We supply drives to builders of large model cars and boats and of small walking robots. They need a high torque digital servo motor for steering and for robot joints, and we want one of our own in the range.

1. Volume is 30,000 a year. It sells in the middle of the market, so cost matters, but not ahead of strength.
2. Torque at the output: 35 kg cm at stall on a 7.4 V supply, in peaks of up to one second. It must also carry 4 kg on a 25 mm horn for long periods.
3. Speed: 60 degrees in 0.16 s, unloaded, at 7.4 V.
4. Travel: 180 degrees under control, set by pulses of 500 to 2500 microseconds. Play at the output stays under 1 degree.
5. If control is lost, the output may not turn more than 120 degrees either side of centre, and it must hold full stall torque there.
6. It drops into a frame cut-out of 41 x 20.5 mm and is held by four M3 screws on a 48 x 10 mm pattern. The output axis lies on the long centre line, 4.25 mm from the middle of that pattern. Length over the mounting ends is 60 mm at most.
7. Room above the frame's face is 25 mm, up to the tip of the output. Room below is 45 mm. The frame walls in all four sides, so the lead leaves at the bottom.
8. The output takes standard horns: 25-tooth spline, 5.9 mm across, with an M3 centre screw.
9. The lead is at least 400 mm long and ends in a three-way plug for 0.64 mm square pins at 2.54 mm pitch.
10. Mass is 90 g at most.
11. It works outdoors in spray and dust. We need no certified rating.
12. A workshop must be able to reach the gears with a screwdriver.

---

**What the horn asks for**

1. **Two load cases.** Stall is 35 kg cm, or about 3.4 N m. On a 25 mm horn that is 3.4 / 0.025 = 136 N. The long-term load is 4 x 9.81 x 0.025 = 0.98 N m, so I rate the drive at 1.0 N m. Stall sizes the shafts, bearings and stops. The long-term load sizes the motor's cooling.

2. **Motor and ratio.** The body can be at most 20.4 wide to enter the cut-out. A coreless motor of 17 x 20 mm leaves 1.65 mm of wall at each side of its 17.1 seat. It gives 17.6 mN m at 4.4 A and runs free at 17,000 rpm. With 270 to 1 and 92% a mesh, the output has 0.0176 x 270 x 0.92^4 = 3.40 N m and 63 rpm, which is 60 degrees in 0.159 s. A ratio of 280 would give 3.53 N m but take 0.165 s. I keep 270, which leaves torque about 1% short at 4.4 A.

**Four meshes in 14.65 mm**

3. **Number of meshes.** Three equal steps would need 6.5 to 1 each. With 10 teeth of module 0.4 on the last pinion, its wheel would be 65 x 0.4 = 26 mm across, wider than the case. Four meshes fit: 8 to 27, 8 to 36, 9 to 40 and 10 to 40.

4. **Each compound gear on its own shaft.** The motor must stand at one end, and its axis is only 14.65 mm from the output's. Putting the first and third gears on one common pin would save a pair of bearings. That pin would have to pass through the first pinion, which is 1.95 mm at the root, so it could be about 1.2 mm thick. The last mesh would load it with some 1.4 N m of bending, or over 8,000 MPa. So the first and third gears stand to either side of the centre line, on separate shafts. The second axis falls 2.15 mm from the motor's. It stands on a bridge over the motor pinion, and the second wheel is a hat that sits over that bridge.

5. **Last mesh.** Its tangential force is 3.4 / 0.008 = 425 N, or 452 N along the line of action. Module 0.4 and a 5 mm face give an estimated 715 MPa at the root. Both gears are case-hardened 16MnCr5. The third pinion sees 452 x (14.9/4 - 5/8) = 1,400 N mm of bending from this mesh, which is about 380 MPa on its 3.36 root circle. Its journals are 2.5 mm. At 1.5 mm they would see 226 x 1.15 / 0.325 = 800 MPa beside the shoulder.

6. **Earlier meshes.** These use module 0.3. The third wheel carries 153 N and is hardened. The second carries 42 N and is phosphor bronze. The first carries 14 N and is free-cutting steel. Each wheel has a toothed hole and is pressed onto its pinion's own teeth, so torque passes through teeth and not friction alone.

**Holding the output shaft and reading its angle**

7. **Bearings.** Two open 686 bearings, 6 x 13 x 3.5, stand 12.5 mm apart. With the gear's load and the horn's load at mid-spline added at the worst angle for each, the upper carries 154 + 205 = 359 N and the lower 298 + 69 = 367 N, against a static rating of 440 N. The new motor of need 2 could raise that to 367 x 5.7 / 4.4 = 475 N, so its current must be capped at what 35 kg cm takes, which is 4.45 A if its speed stays the same. Shielded ones are 5 mm wide and would not fit these levels.

8. **Lower bearing inside the gear.** A shank below the gear, 6 mm across to suit the bearing's bore, would be too narrow to let in the 7 x 4 mm driver for the potentiometer. Instead the bearing is pressed into a recess of the gear and runs on a hollow boss of the deck. The potentiometer's shaft passes up through that boss. An acetal driver in the gear pinches its flats, so the sensor adds no lost motion.

9. **Stops.** A hardened 3 mm dowel stands out of the gear's neck, on the side away from the third wheel, which shares its level. It meets blocks in the cover at 105 degrees each way. Contact at about 7.65 mm gives 3.4 / 0.00765 = 444 N.

**A case that cools the motor and keeps spray out**

10. **Aluminium in the middle, nylon at the ends.** At 1.0 N m the motor draws about 1.3 A and makes 1.3² x 1.55 = 2.6 W. An all-plastic case would trap that heat, so the motor sits in a 6063-T6 section. An all-aluminium case would about double the mass of cover, deck and base, and each would need much milling. These three are PA6-GF30.

11. **One hard stop per seam.** The cover stands on the deck and clears the aluminium by 0.1 mm. The base seats on the aluminium. A 0.8 mm ring in a 0.6 mm gland seals each seam. The shaft has an O-ring above its upper bearing, and each case screw has one under its head.

12. **Board and lead.** The board lies in a 1.2 mm deep pocket at the bottom. Rubber ribs on the strain relief press it there. The wires are 22 AWG. At 4.4 A, about 1 m there and back loses some 0.2 V, out of the 7.4 - 4.4 x 1.55 = 0.58 V that the motor leaves for lead and bridge. The controller reads the motor's current on a shunt and is to allow stall current for 1 s, then 1.6 A. That limit is lost if its firmware fails, so the board must still get a comparator and a timer on the same shunt, to switch the bridge off after 1.2 s above 2 A. It must stay off until the supply is taken away.

**Making 30,000 a year**

- Cover, deck and base: injection moulded, with draft on their walls.
- Middle section: extruded with the motor seat and screw channels in the profile, then sawn, milled, bored and anodised.
- Output gear: turned, milled, hobbed at wheel and spline, hardened at the wheel, ground and plated. A 5.3 mm neck below the spline lets the hob run out and carries the seal.
- Pinions: turned with both journals, hobbed, hardened and ground.
- Wheels: turned, broached and hobbed. The third is case-hardened.
- Bushes and motor pinion: turned brass; the pinion is then hobbed.
- Strain relief: moulded nitrile rubber.
- Control board: etched FR4, with its components placed and soldered.
- Bought: motor, potentiometer, bearings, dowel, screws, seals, plug parts, wires and ties.

**Putting it together and opening it again**

1. Press the bushes into deck and cover, the wheels onto their pinions and the pinion onto the motor. Press the dowel, driver and lower bearing into the output gear.
2. Screw motor and potentiometer under the deck. Set the potentiometer to mid track.
3. Fit the seam rings and lower the deck into the middle section.
4. Fit the first gear, the second gear, the output gear at mid travel and then the third gear. Grease them.
5. Slide on the upper bearing, then the shaft seal and the cover.
6. Fit relief and board to the base, thread the lead and solder all wires. Close the base.
7. Drive four 2 x 40 screws from below, each with its seal. They bite 6 mm into the cover.
8. Fit the plug and tie the lead.

For service, the same four screws free the cover once the horn is off, and the gears lift out. The motor pinion changes with the motor, which needs soldering.

**Verdict on each need**

1. Volume: the processes above suit it, but their capacity is not shown and must be worked out. Cost: not costed, which must be done before release.
2. Stall torque: missed by about 1% with a cold winding, and by more with a warm one. I calculate 3.40 N m, or 34.7 kg cm, against 35; a test must confirm it. It takes 4.45 A to reach 3.40 x 4.45 / 4.4 = 3.44 N m, or 35.1 kg cm. That leaves 7.4 - 4.45 x 1.55 = 0.50 V, of which the lead takes 0.2 V and 11 K of warming the rest, at 0.4% per K. So the motor must be replaced by one of at least the same speed but at most 1.3 ohm. Need 7 would let it be 5 mm longer, but need 10 allows 3 mm at most. Even 50 K warmer, it leaves 7.4 - 4.45 x 1.3 x 1.2 = 0.46 V for lead and bridge. The long-term load is also to be tested, for heat and wear.
3. Speed: to be tested. Calculated at 0.159 s, which leaves under 1% for the drag of gears, grease and seal. The new motor must be faster by what they take, and its resistance worked out again.
4. Travel: to be tested. The stops leave room for 90 degrees each way, but control over that range and the pulses depend on firmware still to be written. Play: to be tested. Tooth backlash adds up to 0.32 degrees, and I expect about half a degree with the journals. The bushes are not reamed in line, so this relies on moulds that hold the centres to 0.02 mm.
5. Stops: 105 degrees of 120, met. Strength: missed. I estimate 100 MPa at a block's root, against about 110 for damp nylon, and torque that comes on suddenly can double it. The blocks are no buffers, so the controller must never drive into them. With control lost it may, so both stops must be one steel insert, moulded into the cover round its bearing seat, which adds cost and a little mass. It must be sized for the new motor's full stall and run-in, and tested together with the gears, which take the same blow.
6. Frame: hole pattern (48 x 10 mm), axis (4.25 mm) and length are met. The fit in the cut-out is to be tested: the body is 40.5 x 20.4, with only 0.05 mm a side across the width. An extrusion's tolerance can use that up, and the squeezed seam rings bulge into it: 0.50 mm² of cord overfills a gland of 0.8 x 0.6 = 0.48 mm². The section and the base must be made narrower and the cord thinner. Length over the flanges is 54.5 mm of 60.
7. Height: met, 22.5 mm of 25 above and 39.8 mm of 45 below with the strain relief. The lead turns in what is left, so a longer motor needs a shorter relief.
8. Horn: met, 25 teeth, 5.9 mm across, with an M3 thread.
9. Lead: met, about 480 mm against 400, with the plug asked for.
10. Mass: estimated at 80 to 90 g with the lead, to be weighed with the new motor and the steel stops. Each millimetre of longer motor adds some 0.9 g, and its case and screws 0.7 g. From 85 g, 5 mm would lead to 85 + 5 x 1.6 = 93 g, and 3 mm uses up the limit before the steel stops add their share. So the motor must grow by less, or the middle section lose metal.
11. Spray and dust: to be tested. Every opening has a seal.
12. Service: met, with the motor pinion as the exception.

Tooth life stays open. At stall all four meshes are above their endurance limits on the flanks, so stall is a short-time rating. How many peaks it must last is to be asked of the buyer, and the teeth sized and tested for that number. The one-second limit depends on the controller's firmware. If that fails at stall, the motor makes 4.4² x 1.55 = 30 W, and the one that replaces it up to 7.4² / 1.3 = 42 W. Either can burn, so the board needs the cut-off of point 12, which works without firmware and is to be tested with the controller halted. Four changes are not in the model below yet: the new motor with its current cap, the stop insert, this cut-off and the freer fit of need 6 must be there before release.

design.py (build123d, millimetres) builds the pieces and their assembly, and ends with product, the parts list, where each made piece names the folder of its shop programs. Its other words: bodies: what moves as one, the first standing still; joins: how the copies of a body hold; joints: a tree, each at 0 in the pose drawn; flexible: thin and springy; stops: copies that meet at the end of a range; couples: gears, screws, belts and cables; cables: drawn only; order: each copy with the way it comes from, and how far; show: about six seconds of the product at work; stands: false if it is held, hung or bolted down; mounted: what a wall, door or bench holds; in_place: wound, tied or threaded where it sits; yearly: how many are made in a year; spec: the ratings, loads, sizes and flows of such a product; drives: what moves each axis; tools: tool points with their payload. Part 1 of 2:

FILE: design.py
"""Standard-size digital servo with an aluminium middle section: 35 kg cm at 7.4 V, 180 degrees.

Levels are measured along the shaft from the seam under the flanges; X runs along the case toward the shaft.
"""
import math
from collections import namedtuple

from build123d import *


# ---- Case
LENGTH = 40.5
WIDTH = 20.4
CORNER_R = 1.5
WALL = 1.2
BASE_H, MIDDLE_H, COVER_H = 6.5, 27.8, 14.3
DRAFT = 0.6  # degrees on moulded walls
EDGE_R = 0.5
LEAD_IN = 0.3  # chamfer on seats and spigots
SLIP = 0.1  # play between case pieces
PILOT_PLAY = 0.02  # round the motor's boss and the potentiometer's collar
ROOM_L, ROOM_W, ROOM_R = LENGTH - 2 * WALL, WIDTH - 2 * WALL, 1.6  # inside of the case
DECK_L, DECK_W = ROOM_L - SLIP, ROOM_W - SLIP
SHAFT_X = LENGTH / 2 - 16
MOTOR_X = -10.4
SCREW_PITCH = (34.8, 14.6)
SCREW_CLEAR_D = 2.3

# ---- Gear cover
FLANGE_SPAN, FLANGE_T, BAND = 54.5, 3.7, 0.15
MOUNT_PITCH, MOUNT_D = (48, 10), 3.6  # standard servo mounting pattern, for M3 screws
PAD_ENDS, PAD_W, PAD_TOP, PAD_RADII = (-16.8, 16), 18.6, 15.4, (2, 6)
DOME_D, DOME_TOP, DOME_FLAT_D = 17.8, 17.7, 10
ROOF, PAD_ROOF, PAD_WALL = 12.9, 13.8, 1.4  # ceilings of the gear room
BOSS_D, PILOT_D, PILOT_DEPTH = 4.6, 1.7, 9  # case screw bosses
BEARING_BOSS_D, BUSH_BOSS_WALL, BEARING_FLOAT = 16, 1.2, 0.15
SHAFT_HOLE_D, SEAL_SEAT_D, SEAL_LIP = 6.2, 6.9, 0.8
RIM_GRIP = 0.06  # the cover is this much tight on the deck's rim, which centres it
WHEEL_WAY_D, STOP_WAY_D = 13.2, 18.3  # hollows in the side walls for the third wheel and the stop pin
STOP_BLOCK_L = 5  # behind its face
STOP_TIE_L, STOP_ROOT_R = 2.5, 1.8  # over the pin, each block runs on as a web between the bearing boss and the side wall
STOP_CORE_D, STOP_CORE_AT = 2, Vector(11, -4.5)  # hollow in the larger block, along and across the pin at that stop

# ---- Middle section
PROFILE_WALL = 1.35
SEAT_D, SEAT_AS_DRAWN_D, WEB_D = 17.1, 16.7, 19.3  # motor seat and the web round it
PORT_D, PORT_MOUTH = 4.7, 1.4  # open screw channels
SEAM_W, SEAM_H, SEAM_CORD = 0.8, 0.6, 0.8  # gland of a seam ring, squeezed by a quarter
SEAM_GAP = 0.1  # the cover's rim stands clear, so that the screws clamp the deck alone
BASE_POCKET, WEB_END = 1.2, 4.8  # depths from the lower seam; the pocket is deeper than the thickest board
WEB_CUT_X, WEB_CUT_SIZE, WEB_CUT_R = -4, (10, 17.2), 3.2  # way for the motor wires

# ---- Base
RECESS, RECESS_H, RECESS_R, RECESS_DRAFT = 5.5, 1.5, 2.4, 8
BASE_EDGE_R = 0.8
FLOOR, LIP_T = 1.6, 0.85
HEAD_SEAL_SEAT_D, HEAD_SEAL_SEAT_H = 3.9, 0.62
RELIEF_X, RELIEF_SIZE, RELIEF_OUT = -12.6, (5.5, 4.0), 5.5
RELIEF_HOLE, RELIEF_FLANGE, RELIEF_FLANGE_T = (5.0, 3.0), (7.4, 6.0), 1.2
RELIEF_GRIP, RIBBON_WEB = 0.2, 0.5  # the rubber is this much tight in its hole and on each wire
RELIEF_RIB_T, RELIEF_SQUEEZE = 1.6, 0.3  # two ribs back the relief against the board, and press that into its pocket

# ---- Gear deck
DECK_UNDER, DECK_TOP, RIM_TOP, RIM_T = -4.0, -1.0, 1.2, 1.0
BRIDGE_D, BRIDGE_ROOF, BRIDGE_TOP, BRIDGE_FOOT_D, BRIDGE_FOOT_TOP = 5.6, 0.7, 4.0, 8, 0.3
SPIGOT_TOP, SPIGOT_FOOT_D = 2.9, 7.6
POT_BORE_D, POT_POST_Y, POT_POST_D, POT_PILOT_D = 3.3, 6.35, 4.0, 1.45
POT_POST_H = 4.35  # lower than the potentiometer, so that the screw heads clamp it
MOTOR_PILOT_H, MOTOR_SCREW_CLEAR_D, MOTOR_HEAD_SEAT_D, MOTOR_HEAD_Z = 1.2, 1.8, 3.4, -2.3
WHEEL_GAP, SHUT_OFF_DRAFT = 0.2, 3

# ---- Gear train: 27/8 x 36/8 x 40/9 x 40/10 = 270 to 1
# The moulds hold the centres to 0.02. The backlash is 0.06, 0.06, 0.04 and 0.025 from the motor on: a third of a degree at the output.
# The pinions' tips are cut back to a land of 0.4 modules.
Teeth = namedtuple("Teeth", "module count shift tip_d backlash")
PRESSURE_ANGLE = 20
SMALL_TEETH = Teeth(0.3, 8, 0.5, 3.18, 0.01)
FIRST_TEETH = Teeth(0.3, 27, -0.5, 8.4, 0.05)
HAT_TEETH = Teeth(0.3, 36, -0.5, 11.1, 0.05)
FINE_TEETH = Teeth(0.3, 9, 0.45, 3.48, 0.01)
THIRD_TEETH = Teeth(0.3, 40, -0.2, 12.45, 0.03)
COARSE_TEETH = Teeth(0.4, 10, 0.45, 5.05, 0.01)
OUTPUT_TEETH = Teeth(0.4, 40, 0, 16.75, 0.015)
CENTRES = (5.25, 6.6, 7.42, 10.17)  # of the four meshes, from the motor on

# The shaft stands too near the motor for a train in line: the first and the third gear lie to either side, each on its own journals.
FIRST_ANGLE, THIRD_ANGLE = -59, 165.5  # from the motor and from the shaft
SHAFT_AT, MOTOR_AT = Vector(SHAFT_X, 0), Vector(MOTOR_X, 0)
FIRST_AT = MOTOR_AT + Vector(CENTRES[0], 0).rotate(Axis.Z, FIRST_ANGLE)
THIRD_AT = SHAFT_AT + Vector(CENTRES[3], 0).rotate(Axis.Z, THIRD_ANGLE)
SPAN = (THIRD_AT - FIRST_AT).length
SECOND_ANGLE = math.degrees(math.acos((SPAN**2 + CENTRES[1]**2 - CENTRES[2]**2) / (2 * SPAN * CENTRES[1])))
SECOND_AT = FIRST_AT + (THIRD_AT - FIRST_AT).normalized().rotate(Axis.Z, SECOND_ANGLE) * CENTRES[1]
NEUTRAL = THIRD_ANGLE - 180  # the stop pin points away from the third gear
MOTOR_TURN = 76  # the motor's screws stand between the bushes

# Each pinion is cut on its own shaft, and runs in two bushes
Bush = namedtuple("Bush", "d bore_d")
PIN_BUSH, JOURNAL_BUSH = Bush(4.5, 2.5), Bush(3, 1.5)
BUSH_L, BUSH_GRIP, BUSH_MOUTH = 2.4, 0.03, 0.1  # knurled outside
JOURNAL_L, JOURNAL_PLAY, END_PLAY = 2.2, 0.01, 0.1  # end play each way
SMALL_EDGE = 0.2  # chamfer on bushes, journals and toothed holes
LOW_SHOULDER, HIGH_SHOULDER = -0.8, 11.8  # levels of the shafts' shoulders

# A pinion's teeth are turned down at one end, with a lead-in, and pressed into the toothed hole of its wheel.
# Wheels that pass over each other stand 0.5 apart
Pinion = namedtuple("Pinion", "teeth seat_d seat_l teeth_l shaft_d length bush")
Wheel = namedtuple("Wheel", "teeth face pinion pilot_d")
FIRST_FACE, SECOND_FACE, THIRD_FACE, FACE_GAP = 0.8, 1.7, 3.0, 0.5
HAT_D, HAT_BORE_D, HAT_BORE_H, HAT_H = 7.4, 6.0, 3.7, 6.2  # the second wheel sits over the bridge
FIRST_Z, THIRD_TOP = LOW_SHOULDER + LEAD_IN, HIGH_SHOULDER - LEAD_IN
SECOND_Z = FIRST_Z + FIRST_FACE + FACE_GAP
BRIDGE_SHOULDER, OUTPUT_Z = SECOND_Z + HAT_BORE_H - LEAD_IN, SECOND_Z + SECOND_FACE + FACE_GAP
FIRST_PINION = Pinion(SMALL_TEETH, 2.75, LEAD_IN + FIRST_FACE, 3.5, 1.8, HIGH_SHOULDER - LOW_SHOULDER, JOURNAL_BUSH)
SECOND_PINION = Pinion(FINE_TEETH, 3.0, LEAD_IN + HAT_H - HAT_BORE_H, 7.4, 2.1, HIGH_SHOULDER - BRIDGE_SHOULDER, JOURNAL_BUSH)
THIRD_PINION = Pinion(COARSE_TEETH, 4.4, LEAD_IN + THIRD_FACE, HIGH_SHOULDER - OUTPUT_Z, 3.2, HIGH_SHOULDER - LOW_SHOULDER, PIN_BUSH)
FIRST_WHEEL = Wheel(FIRST_TEETH, FIRST_FACE, FIRST_PINION, 2.3)
SECOND_WHEEL = Wheel(HAT_TEETH, SECOND_FACE, SECOND_PINION, 2.55)
THIRD_WHEEL = Wheel(THIRD_TEETH, THIRD_FACE, THIRD_PINION, 3.9)
SEAT_GRIP = 0.03  # interference over the tips; the flanks are clear by the pinion's backlash
MOTOR_PINION_L, MOTOR_PINION_Z = 2.3, -1.9
LOWER_BUSH_Z, BRIDGE_BUSH_Z = (shoulder - END_PLAY - BUSH_L for shoulder in (LOW_SHOULDER, BRIDGE_SHOULDER))
UPPER_BUSH_Z = HIGH_SHOULDER + END_PLAY
BUSH_SEATS = ((FIRST_AT, JOURNAL_BUSH), (SECOND_AT, JOURNAL_BUSH), (THIRD_AT, PIN_BUSH))

# ---- Output gear
SPLINE_TEETH, SPLINE_D, SPLINE_ROOT_D, SPLINE_LAND = 25, 5.9, 5.4, 0.1  # standard 25T servo horn spline
SPLINE_Z, SPLINE_TOP, SPLINE_EDGE = DOME_TOP, 22.5, 0.4
SEAL_NECK_D = 5.3  # carries the shaft seal, and lets the spline's hob run out
HORN_SCREW_D, HORN_THREAD_L = 3, 6  # standard M3 horn screw
HORN_CORE_D, HORN_CORE_L = 2.5, 7.5
HUB_D, HUB_Z, OUTPUT_TOP = 14.6, -0.5, THIRD_TOP - THIRD_FACE - FACE_GAP
BEARING_BORE, BEARING_D, BEARING_W, UPPER_BEARING_Z = 6, 13, 3.5, THIRD_TOP + FACE_GAP  # open 686 (ISO 618/6); only the shielded one is 5 wide
SHANK_D, RECESS_D = BEARING_BORE - 0.01, BEARING_D - 0.01  # g6: the upper bearing slides on; N7: the lower is pressed in
INNER_SHOULDER_D, OUTER_SHOULDER_D, BEARING_RELIEF, BEARING_EDGE = 7.2, 11.8, 0.3, 0.15  # each shoulder touches one ring
POCKET_SIZE, POCKET_TOP = (7, 4), 6.5  # for the potentiometer's driver
STOP_PIN_D, STOP_PIN_L, STOP_PIN_REACH, STOP_PIN_GRIP, DRILL_POINT = 3, 10, 8.7, 0.02, 118  # stands out of the neck
STOP_PIN_Z = (OUTPUT_TOP + UPPER_BEARING_Z) / 2
TRAVEL, STOP_TRAVEL = 90, 105  # degrees each way

# ---- Potentiometer driver: two springy jaws, which pinch the flats of the shaft
DRIVER_H, DRIVER_GRIP, DRIVER_SLOT_L = 2.9, 0.06, 5.2
JAW_T, JAW_L, JAW_PINCH = 0.8, 4.4, 0.08

# ---- Bought units
MOTOR_D, MOTOR_L, MOTOR_BOSS_D, MOTOR_BOSS_H = 17, 20, 4, 0.8
MOTOR_SHAFT_D, MOTOR_SHAFT_L, PINION_GRIP = 1.0, 4.4, 0.013
MOTOR_SCREW_R, MOTOR_SCREW_D, MOTOR_THREAD_L, MOTOR_TAG_R, TAG_L = 6, 1.6, 2.8, 6, 1.4
POT_SIDE, POT_H, POT_COLLAR_D, POT_COLLAR_H = 9.5, 4.5, 4, 2.4
POT_SHAFT_D, POT_SHAFT_L, POT_FLATS, POT_FLATS_L, POT_TAG_PITCH, POT_TAG_L = 3, 10.2, 1.7, 3, 2.5, 2.5
Screw = namedtuple("Screw", "d length head_d head_h")
CASE_SCREW, MOTOR_SCREW, POT_SCREW = Screw(2, 40, 4.5, 1.3), Screw(1.6, 4, 3.2, 1.3), Screw(1.7, 5, 4.4, 1.0)
SHAFT_SEAL, HEAD_SEAL = (5, 1), (2, 0.8)  # bore and cord

# ---- Control board
BOARD_SIZE, BOARD_T, BOARD_NOTCH_R = (36.1, 16.0), 1.0, 1.4
LEAD_PADS = [(RELIEF_X + k * 2, 0) for k in (-1, 0, 1)]  # ground, supply, signal
MOTOR_PADS = [(0.8, 5.6), (0.8, -5.6)]
POT_PADS = [(16.5, k * POT_TAG_PITCH) for k in (-1, 0, 1)]
WIRE_HOLE_D = 0.9

# ---- Lead, plug and ties
WIRE_D, MOTOR_WIRE_D, POT_WIRE_D = 1.3, 0.9, 0.8
PLUG_L, PLUG_NOSE_L, PLUG_NOSE, PLUG_GRIP = 16.8, 10.4, (8.0, 2.7), (8.6, 3.8)
PLUG_PITCH, PLUG_PIN = 2.54, 0.64  # standard JR servo plug for 2.54 mm headers
PLUG_WINDOW, PLUG_WINDOW_W, PLUG_LATCH_X, PLUG_LATCH_W = (3.6, 10.2), 1.8, 6.6, 1.3
CONTACT_SIDE, CONTACT_X, CONTACT_BOX_L, CONTACT_L = 1.6, 0.8, 5.7, 13.5
TIE_W, TIE_T, TIE_LOOP, TIE_HEAD = 2.3, 0.6, (7.8, 3.6), (3.4, 2.6)


def polar(radius, angle):
    return radius * math.cos(angle), radius * math.sin(angle)


def root_d(teeth):
    return teeth.module * (teeth.count - 2.5 + 2 * teeth.shift)


def gear_profile(teeth, tip_d=None, foot_d=None):
    """Involute spur teeth, with a tooth on +X; tip_d and foot_d cut them short."""
    alpha = math.radians(PRESSURE_ANGLE)
    pitch_r = teeth.module * teeth.count / 2
    base_r, tip_r, foot_r = pitch_r * math.cos(alpha), (tip_d or teeth.tip_d) / 2, (foot_d or root_d(teeth)) / 2
    thickness = teeth.module * (math.pi / 2 + 2 * teeth.shift * math.tan(alpha)) - teeth.backlash

    def half_angle(r):
        pressure = math.acos(min(1, base_r / r))
        return thickness / (2 * pitch_r) + math.tan(alpha) - alpha - math.tan(pressure) + pressure

    start_r, step = max(base_r, foot_r), 2 * math.pi / teeth.count
    flank = [start_r, (start_r + tip_r) / 2, tip_r]
    on = lambda r, side, turn=0: polar(r, turn + side * half_angle(r))
    tooth = [Edge.make_three_point_arc(*(on(r, side) for r in flank)) for side in (-1, 1)]
    tooth += [Edge.make_line(on(foot_r, side), on(base_r, side)) for side in (-1, 1) if foot_r < base_r]
    tooth.append(Edge.make_three_point_arc(on(tip_r, -1), on(tip_r, 0), on(tip_r, 1)))
    tooth.append(Edge.make_three_point_arc(on(foot_r, 1), on(foot_r, 0, step / 2), on(foot_r, -1, step)))
    return Face(Wire([edge.rotate(Axis.Z, math.degrees(k * step)) for k in range(teeth.count) for edge in tooth]))


def spline_profile():
    """The serration: round flutes between narrow lands, with a flute on +X."""
    step, land = 2 * math.pi / SPLINE_TEETH, SPLINE_LAND / SPLINE_D
    on_crest = lambda angle: polar(SPLINE_D / 2, angle)
    flute = Edge.make_three_point_arc(on_crest(land - step / 2), polar(SPLINE_ROOT_D / 2, 0), on_crest(step / 2 - land))
    crest = Edge.make_three_point_arc(*(on_crest(step / 2 + k * land) for k in (-1, 0, 1)))
    return Face(Wire([edge.rotate(Axis.Z, math.degrees(k * step)) for k in range(SPLINE_TEETH) for edge in (flute, crest)]))


def level(z):
    return Plane.XY.offset(z)


def round_step(d, start, end, at=Vector(), mode=Mode.ADD, taper=0):
    """A boss or bore of diameter d from one level to another, drafted toward its end."""
    cone = 2 * abs(end - start) * math.tan(math.radians(taper))
    way = 1 if end > start else -1
    plane = Plane((at.X, at.Y, start), x_dir=(1, 0, 0), z_dir=(0, 0, way))
    add(Solid.make_cone(d / 2, (d - cone) / 2, abs(end - start), plane) if taper else Solid.make_cylinder(d / 2, abs(end - start), plane), mode=mode)


def round_edges(part, d, z, at=None):
    """The circular edges of that diameter on that level."""
    edges = part.edges().filter_by(GeomType.CIRCLE).filter_by_position(Axis.Z, z - 0.001, z + 0.001)
    return [e for e in edges if abs(2 * e.radius - d) < 0.001 and (at is None or (e.arc_center - at - Vector(0, 0, z)).length < 0.01)]


def screw_places():
    return [Vector(sx * SCREW_PITCH[0] / 2, sy * SCREW_PITCH[1] / 2) for sx in (1, -1) for sy in (1, -1)]


def motor_screw_places():
    return [MOTOR_AT + Vector(side * MOTOR_SCREW_R, 0).rotate(Axis.Z, MOTOR_TURN) for side in (1, -1)]


def pot_screw_places():
    return [SHAFT_AT + Vector(0, side * POT_POST_Y) for side in (1, -1)]


def corner_notches(radius):
    """Four notches, open toward the corners, that pass the case screws."""
    with BuildSketch(mode=Mode.PRIVATE) as notches:
        with GridLocations(SCREW_PITCH[0] + 2 * radius, SCREW_PITCH[1] + 2 * radius, 2, 2):
            RectangleRounded(4 * radius, 4 * radius, radius)
    return notches.sketch


def pad_outline(inset=0):
    with BuildSketch(mode=Mode.PRIVATE) as pad:
        with Locations((sum(PAD_ENDS) / 2, 0)):
            Rectangle(PAD_ENDS[1] - PAD_ENDS[0] - 2 * inset, PAD_W - 2 * inset)
        for corners, radius in zip(pad.vertices().group_by(Axis.X), PAD_RADII):
            fillet(pad.vertices().filter_by_position(Axis.X, corners[0].X - 0.001, corners[0].X + 0.001), radius - inset)
    return pad.sketch


def stop_blocks():
    """Two blocks that grow out of the side walls; the stop pin lies flat against one at each end of its travel."""
    foot = OUTPUT_TOP + FACE_GAP
    with BuildPart(mode=Mode.PRIVATE) as blocks:
        with BuildSketch(level(foot)):
            for side in (1, -1):
                with Locations(Location(SHAFT_AT, NEUTRAL + side * STOP_TRAVEL)), Locations((0, side * (STOP_PIN_D + STOP_BLOCK_L - STOP_TIE_L) / 2)):
                    Rectangle(ROOM_W, STOP_BLOCK_L + STOP_TIE_L, align=(Align.MIN, Align.CENTER))
            Rectangle(ROOM_L, ROOM_W + WALL, mode=Mode.INTERSECT)
            with Locations(SHAFT_AT):
                Circle(BEARING_D / 2 + LEAD_IN, mode=Mode.SUBTRACT)
            with Locations(THIRD_AT):
                Circle(WHEEL_WAY_D / 2, mode=Mode.SUBTRACT)
        extrude(amount=PAD_ROOF - foot, dir=(0, 0, 1), taper=-DRAFT)
        # the pin's way under each web, which leaves the face with a round root
        for side in (1, -1):
            along = Vector(1, 0).rotate(Axis.Z, NEUTRAL + side * STOP_TRAVEL)
            with BuildSketch(Plane(SHAFT_AT + Vector(0, 0, foot), x_dir=along.rotate(Axis.Z, side * 90), z_dir=side * along)) as way:
                with Locations((STOP_PIN_D / 2, 0)):
                    Trapezoid(2 * STOP_TIE_L, UPPER_BEARING_Z - foot, 90 - DRAFT, align=(Align.MAX, Align.MIN))
                fillet(way.vertices().group_by(Axis.Y)[-1], STOP_ROOT_R)
            extrude(amount=ROOM_W, dir=along, mode=Mode.SUBTRACT)
        round_step(STOP_CORE_D, foot, ROOF, SHAFT_AT + STOP_CORE_AT.rotate(Axis.Z, NEUTRAL - STOP_TRAVEL), Mode.SUBTRACT, taper=DRAFT)
    return blocks.part


def make_gear_cover():
    bearing_top, dome_h = UPPER_BEARING_Z + BEARING_W + BEARING_FLOAT, DOME_TOP - PAD_TOP
    with BuildPart() as cover:
        # flanges, hood and raised pad
        with BuildSketch():
            RectangleRounded(FLANGE_SPAN, WIDTH, CORNER_R - EDGE_R)
        extrude(amount=FLANGE_T, taper=DRAFT)
        fillet(cover.edges().group_by(Axis.Z)[-1], LEAD_IN)
        with BuildSketch(level(FLANGE_T - EDGE_R)):
            RectangleRounded(LENGTH, WIDTH - 2 * BAND, CORNER_R)
        extrude(amount=COVER_H - FLANGE_T + EDGE_R, taper=DRAFT)
        fillet(cover.edges().group_by(Axis.Z)[-1], EDGE_R)
        with BuildSketch(level(COVER_H)):
            add(pad_outline())
        extrude(amount=PAD_TOP - COVER_H, taper=2 * DRAFT)
        fillet(cover.edges().group_by(Axis.Z)[-1], EDGE_R / 2)
        # dome round the shaft
        with BuildSketch(Plane(SHAFT_AT + Vector(0, 0, PAD_TOP), x_dir=(1, 0, 0), z_dir=(0, -1, 0))):
            with BuildLine():
                crown = Polyline((DOME_D / 2, 0), (0, 0), (0, dome_h), (DOME_FLAT_D / 2, dome_h))
                Bezier(crown @ 1, (DOME_D / 2 - EDGE_R / 2, dome_h), crown @ 0)
            make_face()
        revolve(axis=Axis(SHAFT_AT, (0, 0, 1)))
        # gear room
        with BuildSketch():
            RectangleRounded(DECK_L - RIM_GRIP, DECK_W - RIM_GRIP, ROOM_R)
        extrude(amount=ROOF, taper=DRAFT, mode=Mode.SUBTRACT)
        for way_d, at in ((WHEEL_WAY_D, THIRD_AT), (STOP_WAY_D, SHAFT_AT)):
            round_step(way_d, 0, ROOF, at, Mode.SUBTRACT, taper=DRAFT)
        with BuildSketch(level(ROOF)):
            add(pad_outline(PAD_WALL))
        extrude(amount=PAD_ROOF - ROOF, taper=2 * DRAFT, mode=Mode.SUBTRACT)
        # bosses for the case screws, the upper bearing and the three bushes
        for at in screw_places():
            round_step(BOSS_D, RIM_TOP, ROOF + EDGE_R, at, taper=-DRAFT)
            round_step(PILOT_D, RIM_TOP, RIM_TOP + PILOT_DEPTH, at, Mode.SUBTRACT, taper=DRAFT)
        round_step(BEARING_BOSS_D, COVER_H, UPPER_BEARING_Z, SHAFT_AT, taper=2 * DRAFT)
        for at, bush in BUSH_SEATS:
            round_step(bush.d + 2 * BUSH_BOSS_WALL, COVER_H, UPPER_BEARING_Z, at, taper=2 * DRAFT)
        add(stop_blocks())
        # seats
        for at, bush in BUSH_SEATS:
            round_step(bush.d, UPPER_BUSH_Z, UPPER_BUSH_Z + BUSH_L, at, Mode.SUBTRACT)
        round_step(BEARING_D, UPPER_BEARING_Z, bearing_top, SHAFT_AT, Mode.SUBTRACT)
        round_step(BEARING_D + 2 * SMALL_EDGE, UPPER_BEARING_Z, UPPER_BEARING_Z + SMALL_EDGE, SHAFT_AT, Mode.SUBTRACT, taper=45)
        round_step(OUTER_SHOULDER_D, bearing_top, bearing_top + BEARING_RELIEF, SHAFT_AT, Mode.SUBTRACT, taper=45)
        round_step(SEAL_SEAT_D, bearing_top, DOME_TOP - SEAL_LIP, SHAFT_AT, Mode.SUBTRACT)
        round_step(SHAFT_HOLE_D, bearing_top, DOME_TOP, SHAFT_AT, Mode.SUBTRACT)
        with BuildSketch(level(FLANGE_T)):
            with GridLocations(*MOUNT_PITCH, 2, 2):
                Circle(MOUNT_D / 2)
        extrude(amount=-FLANGE_T, taper=DRAFT, mode=Mode.SUBTRACT)
    return cover.part


def middle_profile(seat_d):
    """The extruded section: a round seat for the motor, a room for the electrics and four open screw channels."""
    with BuildSketch(mode=Mode.PRIVATE) as room:
        with Locations((MOTOR_X, 0)):
            Rectangle(LENGTH / 2 - PROFILE_WALL - MOTOR_X, WIDTH - 2 * PROFILE_WALL, align=(Align.MIN, Align.CENTER))
            Circle(WEB_D / 2, mode=Mode.SUBTRACT)
        with Locations(*screw_places()[:2]):
            Circle(PORT_D / 2, mode=Mode.SUBTRACT)
        fillet(room.vertices(), EDGE_R)
    with BuildSketch(mode=Mode.PRIVATE) as profile:
        RectangleRounded(LENGTH, WIDTH, CORNER_R)
        add(room.sketch, mode=Mode.SUBTRACT)
        with Locations(MOTOR_AT):
            Circle(seat_d / 2, mode=Mode.SUBTRACT)
        for at in screw_places():
            inward = math.degrees(math.atan2(-math.copysign(1, at.Y), -math.copysign(1, at.X)))
            with Locations(Location(at, inward)):
                Circle(SCREW_CLEAR_D / 2, mode=Mode.SUBTRACT)
                Rectangle(PORT_D / 2 + EDGE_R, PORT_MOUTH, align=(Align.MIN, Align.CENTER), mode=Mode.SUBTRACT)
    return profile.sketch


def make_middle_section():
    with BuildPart() as middle:
        with BuildSketch(level(-SEAM_GAP)):
            add(middle_profile(SEAT_D))
        extrude(amount=SEAM_GAP - MIDDLE_H)
        # each end has a pocket, for the deck or for the board, and a rebate for its seam ring
        for z, pocket, inward in ((0, -DECK_UNDER, -1), (-MIDDLE_H, BASE_POCKET, 1)):
            with BuildSketch(level(z)):
                RectangleRounded(ROOM_L, ROOM_W, ROOM_R)
            extrude(amount=inward * pocket, mode=Mode.SUBTRACT)
            with BuildSketch(level(z)):
                Rectangle(LENGTH, WIDTH)
                RectangleRounded(LENGTH - 2 * SEAM_W, WIDTH - 2 * SEAM_W, CORNER_R - SEAM_W, mode=Mode.SUBTRACT)
            extrude(amount=inward * SEAM_H, mode=Mode.SUBTRACT)
        with BuildSketch(level(-MIDDLE_H)):
            with Locations((WEB_CUT_X, 0)):
                RectangleRounded(*WEB_CUT_SIZE, WEB_CUT_R)
        extrude(amount=WEB_END, mode=Mode.SUBTRACT)
    return middle.part


def make_base():
    lip_l, lip_w, lip_r = ROOM_L - SLIP, ROOM_W - SLIP, ROOM_R
    lip_top, floor, recess = BASE_POCKET - SLIP, FLOOR - BASE_H, RECESS_H - BASE_H
    with BuildPart() as base:
        with BuildSketch():
            RectangleRounded(LENGTH, WIDTH, CORNER_R)
        extrude(amount=-BASE_H, taper=DRAFT)
        fillet(base.edges().group_by(Axis.Z)[0], BASE_EDGE_R)
        # corner recesses for the screw heads
        with BuildSketch(level(-BASE_H)):
            with GridLocations(LENGTH, WIDTH, 2, 2):
                RectangleRounded(2 * RECESS, 2 * RECESS, RECESS_R)
        extrude(amount=RECESS_H, taper=RECESS_DRAFT, mode=Mode.SUBTRACT)
        # lip that enters the middle section, open at the screws, and the hollow
        with BuildSketch():
            RectangleRounded(lip_l, lip_w, lip_r)
        extrude(amount=lip_top, taper=3 * DRAFT)
        with BuildSketch(level(lip_top)):
            RectangleRounded(lip_l - 2 * LIP_T, lip_w - 2 * LIP_T, lip_r - LIP_T)
        extrude(amount=floor - lip_top, taper=DRAFT, mode=Mode.SUBTRACT)
        extrude(corner_notches(BOARD_NOTCH_R), amount=lip_top, mode=Mode.SUBTRACT)
        # wall round each recess, and a post for each screw, which ends just short of the board
        with BuildSketch(level(floor)):
            with GridLocations(LENGTH, WIDTH, 2, 2):
                RectangleRounded(2 * (RECESS + WALL), 2 * (RECESS + WALL), RECESS_R + WALL)
            RectangleRounded(ROOM_L, ROOM_W, ROOM_R, mode=Mode.INTERSECT)
        extrude(amount=WALL)
        for at in screw_places():
            round_step(PORT_D, 0, floor, at, taper=-DRAFT)
            round_step(SCREW_CLEAR_D, recess, 0, at, Mode.SUBTRACT)
            round_step(HEAD_SEAL_SEAT_D, recess, recess + HEAD_SEAL_SEAT_H, at, Mode.SUBTRACT)
        with BuildSketch(level(floor)):
            with Locations((RELIEF_X, 0)):
                RectangleRounded(*RELIEF_HOLE, 2 * EDGE_R)
        extrude(amount=-FLOOR, mode=Mode.SUBTRACT)
    return base.part


def lead_passage():
    """The section of the ribbon, tight on each of its wires."""
    with BuildSketch(mode=Mode.PRIVATE) as passage:
        Rectangle(2 * WIRE_D, RIBBON_WEB)
        with GridLocations(WIRE_D, 0, 3, 1):
            Circle((WIRE_D - RELIEF_GRIP) / 2)
    return passage.sketch


def make_strain_relief():
    with BuildPart() as relief:
        with BuildSketch():
            RectangleRounded(*RELIEF_SIZE, EDGE_R)
        extrude(amount=-RELIEF_OUT)
        fillet(relief.edges().group_by(Axis.Z)[0], LEAD_IN)
        with BuildSketch():
            RectangleRounded(*(size + RELIEF_GRIP for size in RELIEF_HOLE), 2 * EDGE_R + RELIEF_GRIP / 2)
        extrude(amount=FLOOR)
        with BuildSketch(level(FLOOR)):
            RectangleRounded(*RELIEF_FLANGE, 2 * EDGE_R)
        extrude(amount=RELIEF_FLANGE_T)
        with BuildSketch(level(FLOOR)):
            RectangleRounded(*RELIEF_FLANGE, 2 * EDGE_R)
            Rectangle(RELIEF_FLANGE[0], RELIEF_FLANGE[1] - 2 * RELIEF_RIB_T, mode=Mode.SUBTRACT)
        extrude(amount=BASE_H - FLOOR + BASE_POCKET - BOARD_T + RELIEF_SQUEEZE)
        with BuildSketch():
            add(lead_passage())
        extrude(amount=RELIEF_OUT, both=True, mode=Mode.SUBTRACT)
    return relief.part


def pinion_room():
    """The room round the motor pinion, which is cored from below through the motor's pilot."""
    with BuildPart(mode=Mode.PRIVATE) as room:
        round_step(MOTOR_BOSS_D - SLIP, DECK_UNDER + MOTOR_PILOT_H, BRIDGE_ROOF, MOTOR_AT, taper=SHUT_OFF_DRAFT)
    return room.part


def make_gear_deck():
    with BuildPart() as deck:
        with BuildSketch(level(DECK_TOP)):
            RectangleRounded(DECK_L, DECK_W, ROOM_R)
        extrude(amount=DECK_UNDER - DECK_TOP, taper=DRAFT)
        chamfer(deck.edges().group_by(Axis.Z)[0], LEAD_IN)
        # rim and corner seats, which centre and carry the cover; the first and the second wheel pass through gaps
        with BuildSketch(level(DECK_TOP)):
            RectangleRounded(DECK_L, DECK_W, ROOM_R)
        extrude(amount=RIM_TOP - DECK_TOP)
        chamfer(deck.edges().group_by(Axis.Z)[-1], LEAD_IN)
        with BuildSketch(level(DECK_TOP)):
            RectangleRounded(DECK_L - 2 * RIM_T, DECK_W - 2 * RIM_T, ROOM_R - RIM_T)
            with Locations(*screw_places()):
                Circle(BOSS_D / 2, mode=Mode.SUBTRACT)
            with Locations((FIRST_AT.X, -DECK_W / 2), (-DECK_L / 2, SECOND_AT.Y)):
                Rectangle(BRIDGE_D + RIM_T, BRIDGE_D + RIM_T)
        extrude(amount=RIM_TOP - DECK_TOP, mode=Mode.SUBTRACT)
        # hollow boss for the lower bearing, on a flared foot
        round_step(SPIGOT_FOOT_D, HUB_Z, DECK_TOP, SHAFT_AT, taper=-45)
        round_step(BEARING_BORE, HUB_Z, SPIGOT_TOP, SHAFT_AT)
        chamfer(round_edges(deck, BEARING_BORE, SPIGOT_TOP), LEAD_IN)
        fillet(round_edges(deck, BEARING_BORE, HUB_Z), BEARING_EDGE)
        round_step(POT_BORE_D, SPIGOT_TOP, DECK_UNDER, SHAFT_AT, Mode.SUBTRACT, taper=-DRAFT)
        # bridge over the motor pinion, with a foot that is open toward the first wheel; the motor's pilot is a whole ring
        round_step(BRIDGE_D, DECK_TOP, BRIDGE_TOP, SECOND_AT, taper=DRAFT)
        for d, at in ((BRIDGE_FOOT_D, SECOND_AT), (BRIDGE_D, MOTOR_AT)):
            round_step(d, DECK_TOP, BRIDGE_FOOT_TOP, at, taper=SHUT_OFF_DRAFT)
        round_step(FIRST_TEETH.tip_d + 2 * WHEEL_GAP, DECK_TOP, BRIDGE_TOP, FIRST_AT, Mode.SUBTRACT, taper=-DRAFT)
        add(pinion_room(), mode=Mode.SUBTRACT)
        for d, height, at in ((MOTOR_BOSS_D, MOTOR_PILOT_H, MOTOR_AT), (POT_COLLAR_D, POT_COLLAR_H + SLIP, SHAFT_AT)):
            round_step(d + PILOT_PLAY, DECK_UNDER, DECK_UNDER + height, at, Mode.SUBTRACT)
            chamfer(round_edges(deck, d + PILOT_PLAY, DECK_UNDER, at), SMALL_EDGE)
        for (at, bush), floor in zip(BUSH_SEATS, (LOWER_BUSH_Z, BRIDGE_BUSH_Z, LOWER_BUSH_Z)):
            round_step(bush.d, floor + BUSH_L, floor, at, Mode.SUBTRACT)
        # posts that clock and hold the potentiometer
        for at in pot_screw_places():
            round_step(POT_POST_D, DECK_UNDER - POT_POST_H, DECK_UNDER, at, taper=-DRAFT)
            round_step(POT_PILOT_D, DECK_UNDER - POT_POST_H, DECK_UNDER + 1.2, at, Mode.SUBTRACT)
        with BuildSketch(level(DECK_UNDER)):
            with Locations(SHAFT_AT):
                Rectangle(POT_SIDE, POT_SIDE + SLIP)
        extrude(amount=-POT_H, taper=-DRAFT, mode=Mode.SUBTRACT)
        with BuildSketch(level(DECK_UNDER)):
            add(corner_notches(SCREW_CLEAR_D / 2))
        extrude(amount=RIM_TOP - DECK_UNDER, mode=Mode.SUBTRACT)
        for at in motor_screw_places():
            round_step(MOTOR_SCREW_CLEAR_D, DECK_UNDER, DECK_TOP, at, Mode.SUBTRACT)
            round_step(MOTOR_HEAD_SEAT_D, MOTOR_HEAD_Z, DECK_TOP, at, Mode.SUBTRACT)
    return deck.part


def make_output_gear():
    recess_top, shank_top = HUB_Z + BEARING_W, UPPER_BEARING_Z + BEARING_W
    pocket_mouth, hole_d, hole_floor = recess_top + BEARING_RELIEF, STOP_PIN_D - STOP_PIN_GRIP, STOP_PIN_REACH - STOP_PIN_L
    with BuildPart() as gear:
        with BuildSketch(level(OUTPUT_Z)):
            add(gear_profile(OUTPUT_TEETH))
        extrude(amount=OUTPUT_TOP - OUTPUT_Z)
        round_step(HUB_D, HUB_Z, OUTPUT_Z)
        round_step(INNER_SHOULDER_D, OUTPUT_TOP, UPPER_BEARING_Z)
        fillet(round_edges(gear, INNER_SHOULDER_D, OUTPUT_TOP), LEAD_IN)
        round_step(SHANK_D, UPPER_BEARING_Z, shank_top)
        round_step(SHANK_D, shank_top, shank_top + (SHANK_D - SEAL_NECK_D) / 2, taper=45)
        round_step(SEAL_NECK_D, shank_top, SPLINE_Z)
        with BuildSketch(level(SPLINE_Z)):
            add(spline_profile())
        extrude(amount=SPLINE_TOP - SPLINE_Z)
        with BuildSketch(Plane.XZ):
            with Locations((SPLINE_D / 2, SPLINE_TOP)):
                RegularPolygon(SPLINE_EDGE, 4)
        revolve(axis=Axis.Z, mode=Mode.SUBTRACT)
        round_step(HORN_SCREW_D, SPLINE_TOP, SPLINE_TOP - HORN_THREAD_L, mode=Mode.SUBTRACT)
        round_step(HORN_CORE_D, SPLINE_TOP, SPLINE_TOP - HORN_CORE_L, mode=Mode.SUBTRACT)
        # recess for the lower bearing and pocket for the potentiometer's driver
        round_step(RECESS_D, HUB_Z, recess_top, mode=Mode.SUBTRACT)
        chamfer(round_edges(gear, RECESS_D, HUB_Z), LEAD_IN)
        round_step(OUTER_SHOULDER_D, recess_top, pocket_mouth, mode=Mode.SUBTRACT)
        with BuildSketch(level(pocket_mouth)):
            SlotOverall(*POCKET_SIZE)
        extrude(amount=POCKET_TOP - pocket_mouth, mode=Mode.SUBTRACT)
        fillet(gear.edges().filter_by_position(Axis.Z, POCKET_TOP - 0.001, POCKET_TOP + 0.001), EDGE_R)
        # cross hole for the stop pin
        with BuildSketch(Plane.XZ.shift_origin((0, 0, STOP_PIN_Z))):
            point = hole_d / 2 / math.tan(math.radians(DRILL_POINT / 2))
            Polygon((hole_floor - point, 0), (STOP_PIN_REACH, 0), (STOP_PIN_REACH, hole_d / 2), (hole_floor, hole_d / 2), align=None)
        revolve(axis=Axis((0, 0, STOP_PIN_Z), (1, 0, 0)), mode=Mode.SUBTRACT)
    return gear.part


def make_potentiometer_driver():
    """Its round ends are pressed into the output gear; the jaws between them stand free."""
    gap = POT_FLATS - JAW_PINCH
    with BuildPart() as driver:
        with BuildSketch():
            SlotOverall(*(size + DRIVER_GRIP for size in POCKET_SIZE))
        extrude(amount=DRIVER_H)
        chamfer(driver.edges().group_by(Axis.Z)[-1], EDGE_R)
        with BuildSketch():
            with GridLocations(0, gap + 2 * JAW_T + POCKET_SIZE[1], 1, 2):
                Rectangle(JAW_L, POCKET_SIZE[1])
            SlotOverall(DRIVER_SLOT_L, gap)
        extrude(amount=DRIVER_H, mode=Mode.SUBTRACT)
        chamfer(driver.faces().sort_by(Axis.Z)[0].inner_wires()[0].edges(), LEAD_IN)
    return driver.part


def make_pinion(size):
    """The shoulder at the wheel's end is at z = 0."""
    seat_d, journal_d = size.seat_d + SEAT_GRIP, size.bush.bore_d - JOURNAL_PLAY
    with BuildPart() as pinion:
        round_step(seat_d, 0, size.seat_l)
        chamfer(round_edges(pinion, seat_d, 0), LEAD_IN)
        round_step(size.teeth.tip_d, size.seat_l, size.teeth_l)
        with BuildSketch():
            add(gear_profile(size.teeth, tip_d=size.teeth.tip_d + SEAT_GRIP))
        extrude(amount=size.teeth_l, mode=Mode.INTERSECT)
        round_step(size.shaft_d, size.teeth_l, size.length)
        round_step(journal_d, -JOURNAL_L, size.length + JOURNAL_L)
        for z in (-JOURNAL_L, size.length + JOURNAL_L):
            chamfer(round_edges(pinion, journal_d, z), SMALL_EDGE)
    return pinion.part


def toothed_hole(size):
    return gear_profile(size.pinion.teeth._replace(backlash=0), tip_d=size.pinion.seat_d, foot_d=size.pilot_d)


def mouth_d(size):
    return size.pilot_d + 2 * SMALL_EDGE


def cut_toothed_hole(size, top):
    """The pinion enters from the top, which is countersunk."""
    with BuildSketch(mode=Mode.PRIVATE) as hole:
        add(toothed_hole(size))
    extrude(hole.sketch, amount=top, dir=(0, 0, 1), mode=Mode.SUBTRACT)
    round_step(mouth_d(size), top, top - 2 * SMALL_EDGE, mode=Mode.SUBTRACT, taper=45)


def make_flat_wheel(size):
    with BuildPart() as wheel:
        with BuildSketch():
            add(gear_profile(size.teeth))
        extrude(amount=size.face)
        cut_toothed_hole(size, size.face)
    return wheel.part


def make_first_pinion():
    return make_pinion(FIRST_PINION)


def make_second_pinion():
    return make_pinion(SECOND_PINION)


def make_third_pinion():
    return make_pinion(THIRD_PINION)


def make_first_wheel():
    return make_flat_wheel(FIRST_WHEEL)


def make_third_wheel():
    return make_flat_wheel(THIRD_WHEEL)


def make_second_wheel():
    with BuildPart() as wheel:
        with BuildSketch():
            add(gear_profile(HAT_TEETH))
        extrude(amount=SECOND_WHEEL.face)
        round_step(HAT_D, SECOND_WHEEL.face, HAT_H)
        round_step(HAT_BORE_D, 0, HAT_BORE_H, mode=Mode.SUBTRACT)
        cut_toothed_hole(SECOND_WHEEL, HAT_H)
    return wheel.part


def make_motor_pinion():
    with BuildPart() as pinion:
        with BuildSketch():
            add(gear_profile(SMALL_TEETH))
            Circle((MOTOR_SHAFT_D - PINION_GRIP) / 2, mode=Mode.SUBTRACT)
        extrude(amount=MOTOR_PINION_L)
    return pinion.part


def make_bush(size):
    with BuildPart() as bush:
        round_step(size.d + BUSH_GRIP, 0, BUSH_L)
        chamfer(round_edges(bush, size.d + BUSH_GRIP, BUSH_L), SMALL_EDGE)
        Hole(size.bore_d / 2)
        chamfer(round_edges(bush, size.bore_d, 0), BUSH_MOUTH)
    return bush.part


def make_pin_bush():
    return make_bush(PIN_BUSH)


def make_journal_bush():
    return make_bush(JOURNAL_BUSH)


def board_outline():
    with BuildSketch(mode=Mode.PRIVATE) as outline:
        Rectangle(*BOARD_SIZE)
        add(corner_notches(BOARD_NOTCH_R), mode=Mode.SUBTRACT)
    return outline.sketch


def make_control_board():
    with BuildPart() as board:
        with BuildSketch():
            add(board_outline())
            with Locations(*LEAD_PADS, *MOTOR_PADS, *POT_PADS):
                Circle(WIRE_HOLE_D / 2, mode=Mode.SUBTRACT)
        extrude(amount=BOARD_T)
    return board.part


# ---- Bought parts
def make_motor():
    """The can, with its face at z = 0 and two solder tags behind."""
    with BuildPart() as motor:
        round_step(MOTOR_D, 0, -MOTOR_L)
        fillet(motor.edges().filter_by(GeomType.CIRCLE), EDGE_R)
        round_step(MOTOR_BOSS_D, 0, MOTOR_BOSS_H)
        round_step(MOTOR_SHAFT_D + SLIP / 2, MOTOR_BOSS_H, 1 - MOTOR_L, mode=Mode.SUBTRACT)
        for side in (1, -1):
            round_step(MOTOR_SCREW_D, 0, -MOTOR_THREAD_L, Vector(side * MOTOR_SCREW_R, 0), Mode.SUBTRACT)
        with BuildSketch(level(-MOTOR_L)):
            with GridLocations(2 * MOTOR_TAG_R, 0, 2, 1):
                Rectangle(1.5, 0.3)
        extrude(amount=-TAG_L)
    return motor.part


def make_motor_rotor():
    with BuildPart() as rotor:
        round_step(MOTOR_SHAFT_D, 1.1 - MOTOR_L, MOTOR_SHAFT_L)
        chamfer(round_edges(rotor, MOTOR_SHAFT_D, MOTOR_SHAFT_L), MOTOR_SHAFT_D / 10)
    return rotor.part


def make_potentiometer():
    with BuildPart() as pot:
        with BuildSketch():
            RectangleRounded(POT_SIDE, POT_SIDE, EDGE_R)
        extrude(amount=-POT_H)
        round_step(POT_COLLAR_D, 0, POT_COLLAR_H)
        round_step(POT_SHAFT_D + SLIP / 2, POT_COLLAR_H, 1 - POT_H, mode=Mode.SUBTRACT)
        with BuildSketch(level(1 - POT_H)):
            with Locations((POT_SIDE / 2, 0)), GridLocations(0, POT_TAG_PITCH, 1, 3):
                Rectangle(POT_TAG_L, 1.2, align=(Align.MIN, Align.CENTER))
        extrude(amount=-0.3)
    return pot.part


def make_potentiometer_shaft():
    with BuildPart() as shaft:
        round_step(POT_SHAFT_D, 1.1 - POT_H, POT_SHAFT_L)
        with BuildSketch(level(POT_SHAFT_L)):
            with GridLocations(0, POT_FLATS + POT_SHAFT_D, 1, 2):
                Rectangle(POT_SHAFT_D, POT_SHAFT_D)
        extrude(amount=-POT_FLATS_L, mode=Mode.SUBTRACT)
        chamfer(shaft.edges().group_by(Axis.Z)[-1], SMALL_EDGE)
    return shaft.part


def make_stop_pin():
    with BuildPart() as pin:
        round_step(STOP_PIN_D, 0, STOP_PIN_L)
        chamfer(pin.edges().filter_by(GeomType.CIRCLE), SMALL_EDGE)
    return pin.part


def make_bearing_inner_ring():
    with BuildPart() as ring:
        round_step(8, 0, BEARING_W)
        Hole(BEARING_BORE / 2)
        chamfer(ring.edges().filter_by(GeomType.CIRCLE).sort_by(SortBy.RADIUS)[:2], BEARING_EDGE)
    return ring.part


def make_bearing_outer_ring():
    with BuildPart() as ring:
        round_step(BEARING_D, 0, BEARING_W)
        chamfer(ring.edges().filter_by(GeomType.CIRCLE), BEARING_EDGE)
        round_step(11.2, 0, 0.6, mode=Mode.SUBTRACT)
        round_step(11.2, BEARING_W, BEARING_W - 0.6, mode=Mode.SUBTRACT)
        Hole(8.06 / 2)
    return ring.part


def make_screw(size):
    """Pan head with a cross recess; the shank points to -z."""
    with BuildPart() as screw:
        round_step(size.head_d, 0, size.head_h)
        fillet(round_edges(screw, size.head_d, size.head_h), 0.7 * size.head_h)
        round_step(size.d, 0, -size.length)
        chamfer(round_edges(screw, size.d, -size.length), size.d / 8)
        for turn in (0, 90):
            with BuildSketch(level(size.head_h)):
                Rectangle(1.1 * size.d, size.d / 4, rotation=turn)
            extrude(amount=-0.7 * size.head_h, mode=Mode.SUBTRACT)
    return screw.part


def make_o_ring(bore, cord):
    with BuildPart() as ring:
        Torus((bore + cord) / 2, cord / 2)
    return ring.part


def make_seam_ring():
    """An O-ring stretched round the rebate of the middle section."""
    inset = SEAM_W - SEAM_CORD / 2
    with BuildPart() as ring:
        with BuildSketch(mode=Mode.PRIVATE) as way:
            RectangleRounded(LENGTH - 2 * inset, WIDTH - 2 * inset, CORNER_R - inset)
        path = way.wire()
        with BuildSketch(Plane(path @ 0, z_dir=path % 0)):
            Circle(SEAM_CORD / 2)
        sweep(path=path)
    return ring.part


def make_plug_housing():
    """Nose at x = 0, latch windows on +z."""
    with BuildPart() as plug:
        with BuildSketch(Plane.YZ):
            Rectangle(*PLUG_NOSE)
        extrude(amount=PLUG_NOSE_L)
        chamfer(plug.edges().filter_by(Axis.X).group_by(Axis.Z)[0], LEAD_IN)
        with BuildSketch(Plane.YZ.offset(PLUG_NOSE_L)):
            with Locations((0, (PLUG_NOSE[1] - PLUG_GRIP[1]) / 2)):
                Rectangle(*PLUG_GRIP)
        extrude(amount=PLUG_L - PLUG_NOSE_L)
        for start, end, side in ((0, CONTACT_X, PLUG_PIN + LEAD_IN), (CONTACT_X, PLUG_L, CONTACT_SIDE)):
            with BuildSketch(Plane.YZ.offset(start)):
                with GridLocations(PLUG_PITCH, 0, 3, 1):
                    Rectangle(side, side)
            extrude(amount=end - start, mode=Mode.SUBTRACT)
        with BuildSketch(level(PLUG_NOSE[1] / 2)):
            with GridLocations(0, PLUG_PITCH, 1, 3):
                with Locations((PLUG_WINDOW[0], 0)):
                    Rectangle(PLUG_WINDOW[1] - PLUG_WINDOW[0], PLUG_WINDOW_W, align=(Align.MIN, Align.CENTER))
                with Locations((PLUG_LATCH_X, 0)):
                    Rectangle(PLUG_L, PLUG_LATCH_W, align=(Align.MIN, Align.CENTER), mode=Mode.SUBTRACT)
        extrude(amount=-PLUG_NOSE[1] / 2, mode=Mode.SUBTRACT)
    return plug.part


def make_plug_contact():
    """A socket for a square pin, with a barb for the latch and a crimp barrel behind."""
    barb_l = PLUG_LATCH_X - PLUG_WINDOW[0] - 2 * LEAD_IN
    with BuildPart() as contact:
        with BuildSketch(Plane.YZ):
            RectangleRounded(CONTACT_SIDE, CONTACT_SIDE, LEAD_IN)
            Rectangle(PLUG_PIN, PLUG_PIN, mode=Mode.SUBTRACT)
        extrude(amount=CONTACT_BOX_L)
        with BuildSketch(Plane.YZ.offset(CONTACT_BOX_L)):
            Circle(CONTACT_SIDE / 2 - SLIP)
        extrude(amount=CONTACT_L - CONTACT_BOX_L)
        with BuildSketch(level(CONTACT_SIDE / 2)):
            with Locations((CONTACT_BOX_L - barb_l / 2, 0)):
                SlotOverall(barb_l, CONTACT_SIDE - 2 * LEAD_IN)
        extrude(amount=LEAD_IN, taper=30)
    return contact.part


def make_cable_tie():
    """A closed band about z, with its head and cut tail on +y."""
    head_at = (TIE_LOOP[0] / 2 - TIE_HEAD[0] / 2, TIE_LOOP[1] / 2 + TIE_HEAD[1] / 2)
    with BuildPart() as tie:
        with BuildSketch():
            SlotOverall(TIE_LOOP[0] + 2 * TIE_T, TIE_LOOP[1] + 2 * TIE_T)
            SlotOverall(*TIE_LOOP, mode=Mode.SUBTRACT)
            with Locations(Vector(head_at) + Vector(TIE_HEAD[0] / 2, TIE_T / 2)):
                Rectangle(TIE_HEAD[0], TIE_T)
        extrude(amount=TIE_W / 2, both=True)
        with BuildSketch():
            with Locations(head_at):
                RectangleRounded(*TIE_HEAD, EDGE_R)
        extrude(amount=TIE_HEAD[0] / 2, both=True)
    return tie.part


SERVO = Pos(0, 0, FLANGE_SPAN / 2) * Rot(0, -90, 0)
PLUG = Pos(-4.8, -5.6, 58.0) * Rot(0, -34, 0) * Rot(68, 0, 0)
TIES = [Pos(26.5, -2.4, 88.6) * Rot(0, -109, 0), Pos(82.8, -1.4, 71.8) * Rot(0, -26, 0)]
BASE_Z, BOARD_Z = -MIDDLE_H - BASE_H, BASE_POCKET - MIDDLE_H - BOARD_T
HEAD_Z = BASE_Z + RECESS_H


def place(at, z, turn=0, flipped=False):
    return SERVO * Pos(at.X, at.Y, z) * Rot(0, 0, turn) * Rot(180 * flipped, 0, 0)


def spot(at, z):
    return list(place(Vector(at), z).position)


def meshing_turn(turn, teeth, at, mate, mate_at):
    """How far a mate must be turned to mesh with a gear that stands at 'turn'."""
    toward = math.degrees(math.atan2(mate_at.Y - at.Y, mate_at.X - at.X))
    return toward + 180 + (180 + teeth.count * (toward - turn)) / mate.count

THIRD_TURN = meshing_turn(NEUTRAL, OUTPUT_TEETH, SHAFT_AT, COARSE_TEETH, THIRD_AT)
SECOND_TURN = meshing_turn(THIRD_TURN, THIRD_TEETH, THIRD_AT, FINE_TEETH, SECOND_AT)
FIRST_TURN = meshing_turn(SECOND_TURN, HAT_TEETH, SECOND_AT, SMALL_TEETH, FIRST_AT)
ROTOR_TURN = meshing_turn(FIRST_TURN, FIRST_TEETH, FIRST_AT, SMALL_TEETH, MOTOR_AT)

if __name__ == "__main__":
    origin = Vector()
    pin_bush, journal_bush = make_pin_bush(), make_journal_bush()
    inner_ring, outer_ring = make_bearing_inner_ring(), make_bearing_outer_ring()
    seam_ring, head_seal, contact, tie = make_seam_ring(), make_o_ring(*HEAD_SEAL), make_plug_contact(), make_cable_tie()
    case_screw, motor_screw, pot_screw = make_screw(CASE_SCREW), make_screw(MOTOR_SCREW), make_screw(POT_SCREW)
    assembly = Compound(children=[
        place(origin, 0) * make_middle_section(),  # Middle section-1
        place(origin, 0) * make_gear_cover(),  # Gear cover-1
        place(origin, -MIDDLE_H) * make_base(),  # Base-1
        place(origin, 0) * make_gear_deck(),  # Gear deck-1
        place(Vector(RELIEF_X, 0), BASE_Z) * make_strain_relief(),  # Strain relief-1
        place(origin, BOARD_Z) * make_control_board(),  # Control board-1
        place(SHAFT_AT, 0, NEUTRAL) * make_output_gear(),  # Output gear-1
        place(SHAFT_AT, STOP_PIN_Z, NEUTRAL) * Pos(STOP_PIN_REACH - STOP_PIN_L, 0) * Rot(0, 90, 0) * make_stop_pin(),  # Stop pin-1
        place(SHAFT_AT, POCKET_TOP - DRIVER_H, NEUTRAL) * make_potentiometer_driver(),  # Potentiometer driver-1
        place(THIRD_AT, HIGH_SHOULDER, THIRD_TURN, True) * make_third_pinion(),  # Third pinion-1
        place(THIRD_AT, THIRD_TOP, THIRD_TURN, True) * make_third_wheel(),  # Third wheel-1
        place(SECOND_AT, BRIDGE_SHOULDER, SECOND_TURN) * make_second_pinion(),  # Second pinion-1
        place(SECOND_AT, SECOND_Z, SECOND_TURN) * make_second_wheel(),  # Second wheel-1
        place(FIRST_AT, LOW_SHOULDER, FIRST_TURN) * make_first_pinion(),  # First pinion-1
        place(FIRST_AT, FIRST_Z, FIRST_TURN) * make_first_wheel(),  # First wheel-1
        place(MOTOR_AT, MOTOR_PINION_Z, ROTOR_TURN) * make_motor_pinion(),  # Motor pinion-1
        place(MOTOR_AT, DECK_UNDER, MOTOR_TURN) * make_motor(),  # Motor-1
        place(MOTOR_AT, DECK_UNDER) * make_motor_rotor(),  # Motor rotor-1
        place(SHAFT_AT, DECK_UNDER) * make_potentiometer(),  # Potentiometer-1
        place(SHAFT_AT, DECK_UNDER, NEUTRAL) * make_potentiometer_shaft(),  # Potentiometer shaft-1
        place(THIRD_AT, LOWER_BUSH_Z + BUSH_L, 0, True) * pin_bush,  # Pin bush-1
        place(THIRD_AT, UPPER_BUSH_Z) * pin_bush,  # Pin bush-2
        place(SECOND_AT, BRIDGE_BUSH_Z + BUSH_L, 0, True) * journal_bush,  # Journal bush-1
        place(SECOND_AT, UPPER_BUSH_Z) * journal_bush,  # Journal bush-2
        place(FIRST_AT, LOWER_BUSH_Z + BUSH_L, 0, True) * journal_bush,  # Journal bush-3
        place(FIRST_AT, UPPER_BUSH_Z) * journal_bush,  # Journal bush-4
        *[place(SHAFT_AT, z) * inner_ring for z in (HUB_Z, UPPER_BEARING_Z)],  # Bearing inner ring
        *[place(SHAFT_AT, z) * outer_ring for z in (HUB_Z, UPPER_BEARING_Z)],  # Bearing outer ring
        place(SHAFT_AT, DOME_TOP - SEAL_LIP - SHAFT_SEAL[1] / 2) * make_o_ring(*SHAFT_SEAL),  # Shaft seal-1
        *[place(origin, z) * seam_ring for z in (-SEAM_H / 2, SEAM_H / 2 - MIDDLE_H)],  # Seam ring
        *[place(at, HEAD_Z + HEAD_SEAL_SEAT_H / 2) * head_seal for at in screw_places()],  # Screw seal
        *[place(at, HEAD_Z, 0, True) * case_screw for at in screw_places()],  # Case screw
        *[place(at, MOTOR_HEAD_Z) * motor_screw for at in motor_screw_places()],  # Motor screw
        *[place(at, DECK_UNDER - POT_H, 0, True) * pot_screw for at in pot_screw_places()],  # Potentiometer screw
        PLUG * make_plug_housing(),  # Plug housing-1
        *[PLUG * Pos(CONTACT_X, k * PLUG_PITCH) * contact for k in (1, 0, -1)],  # Plug contact
        *[at * tie for at in TIES],  # Cable tie
    ])
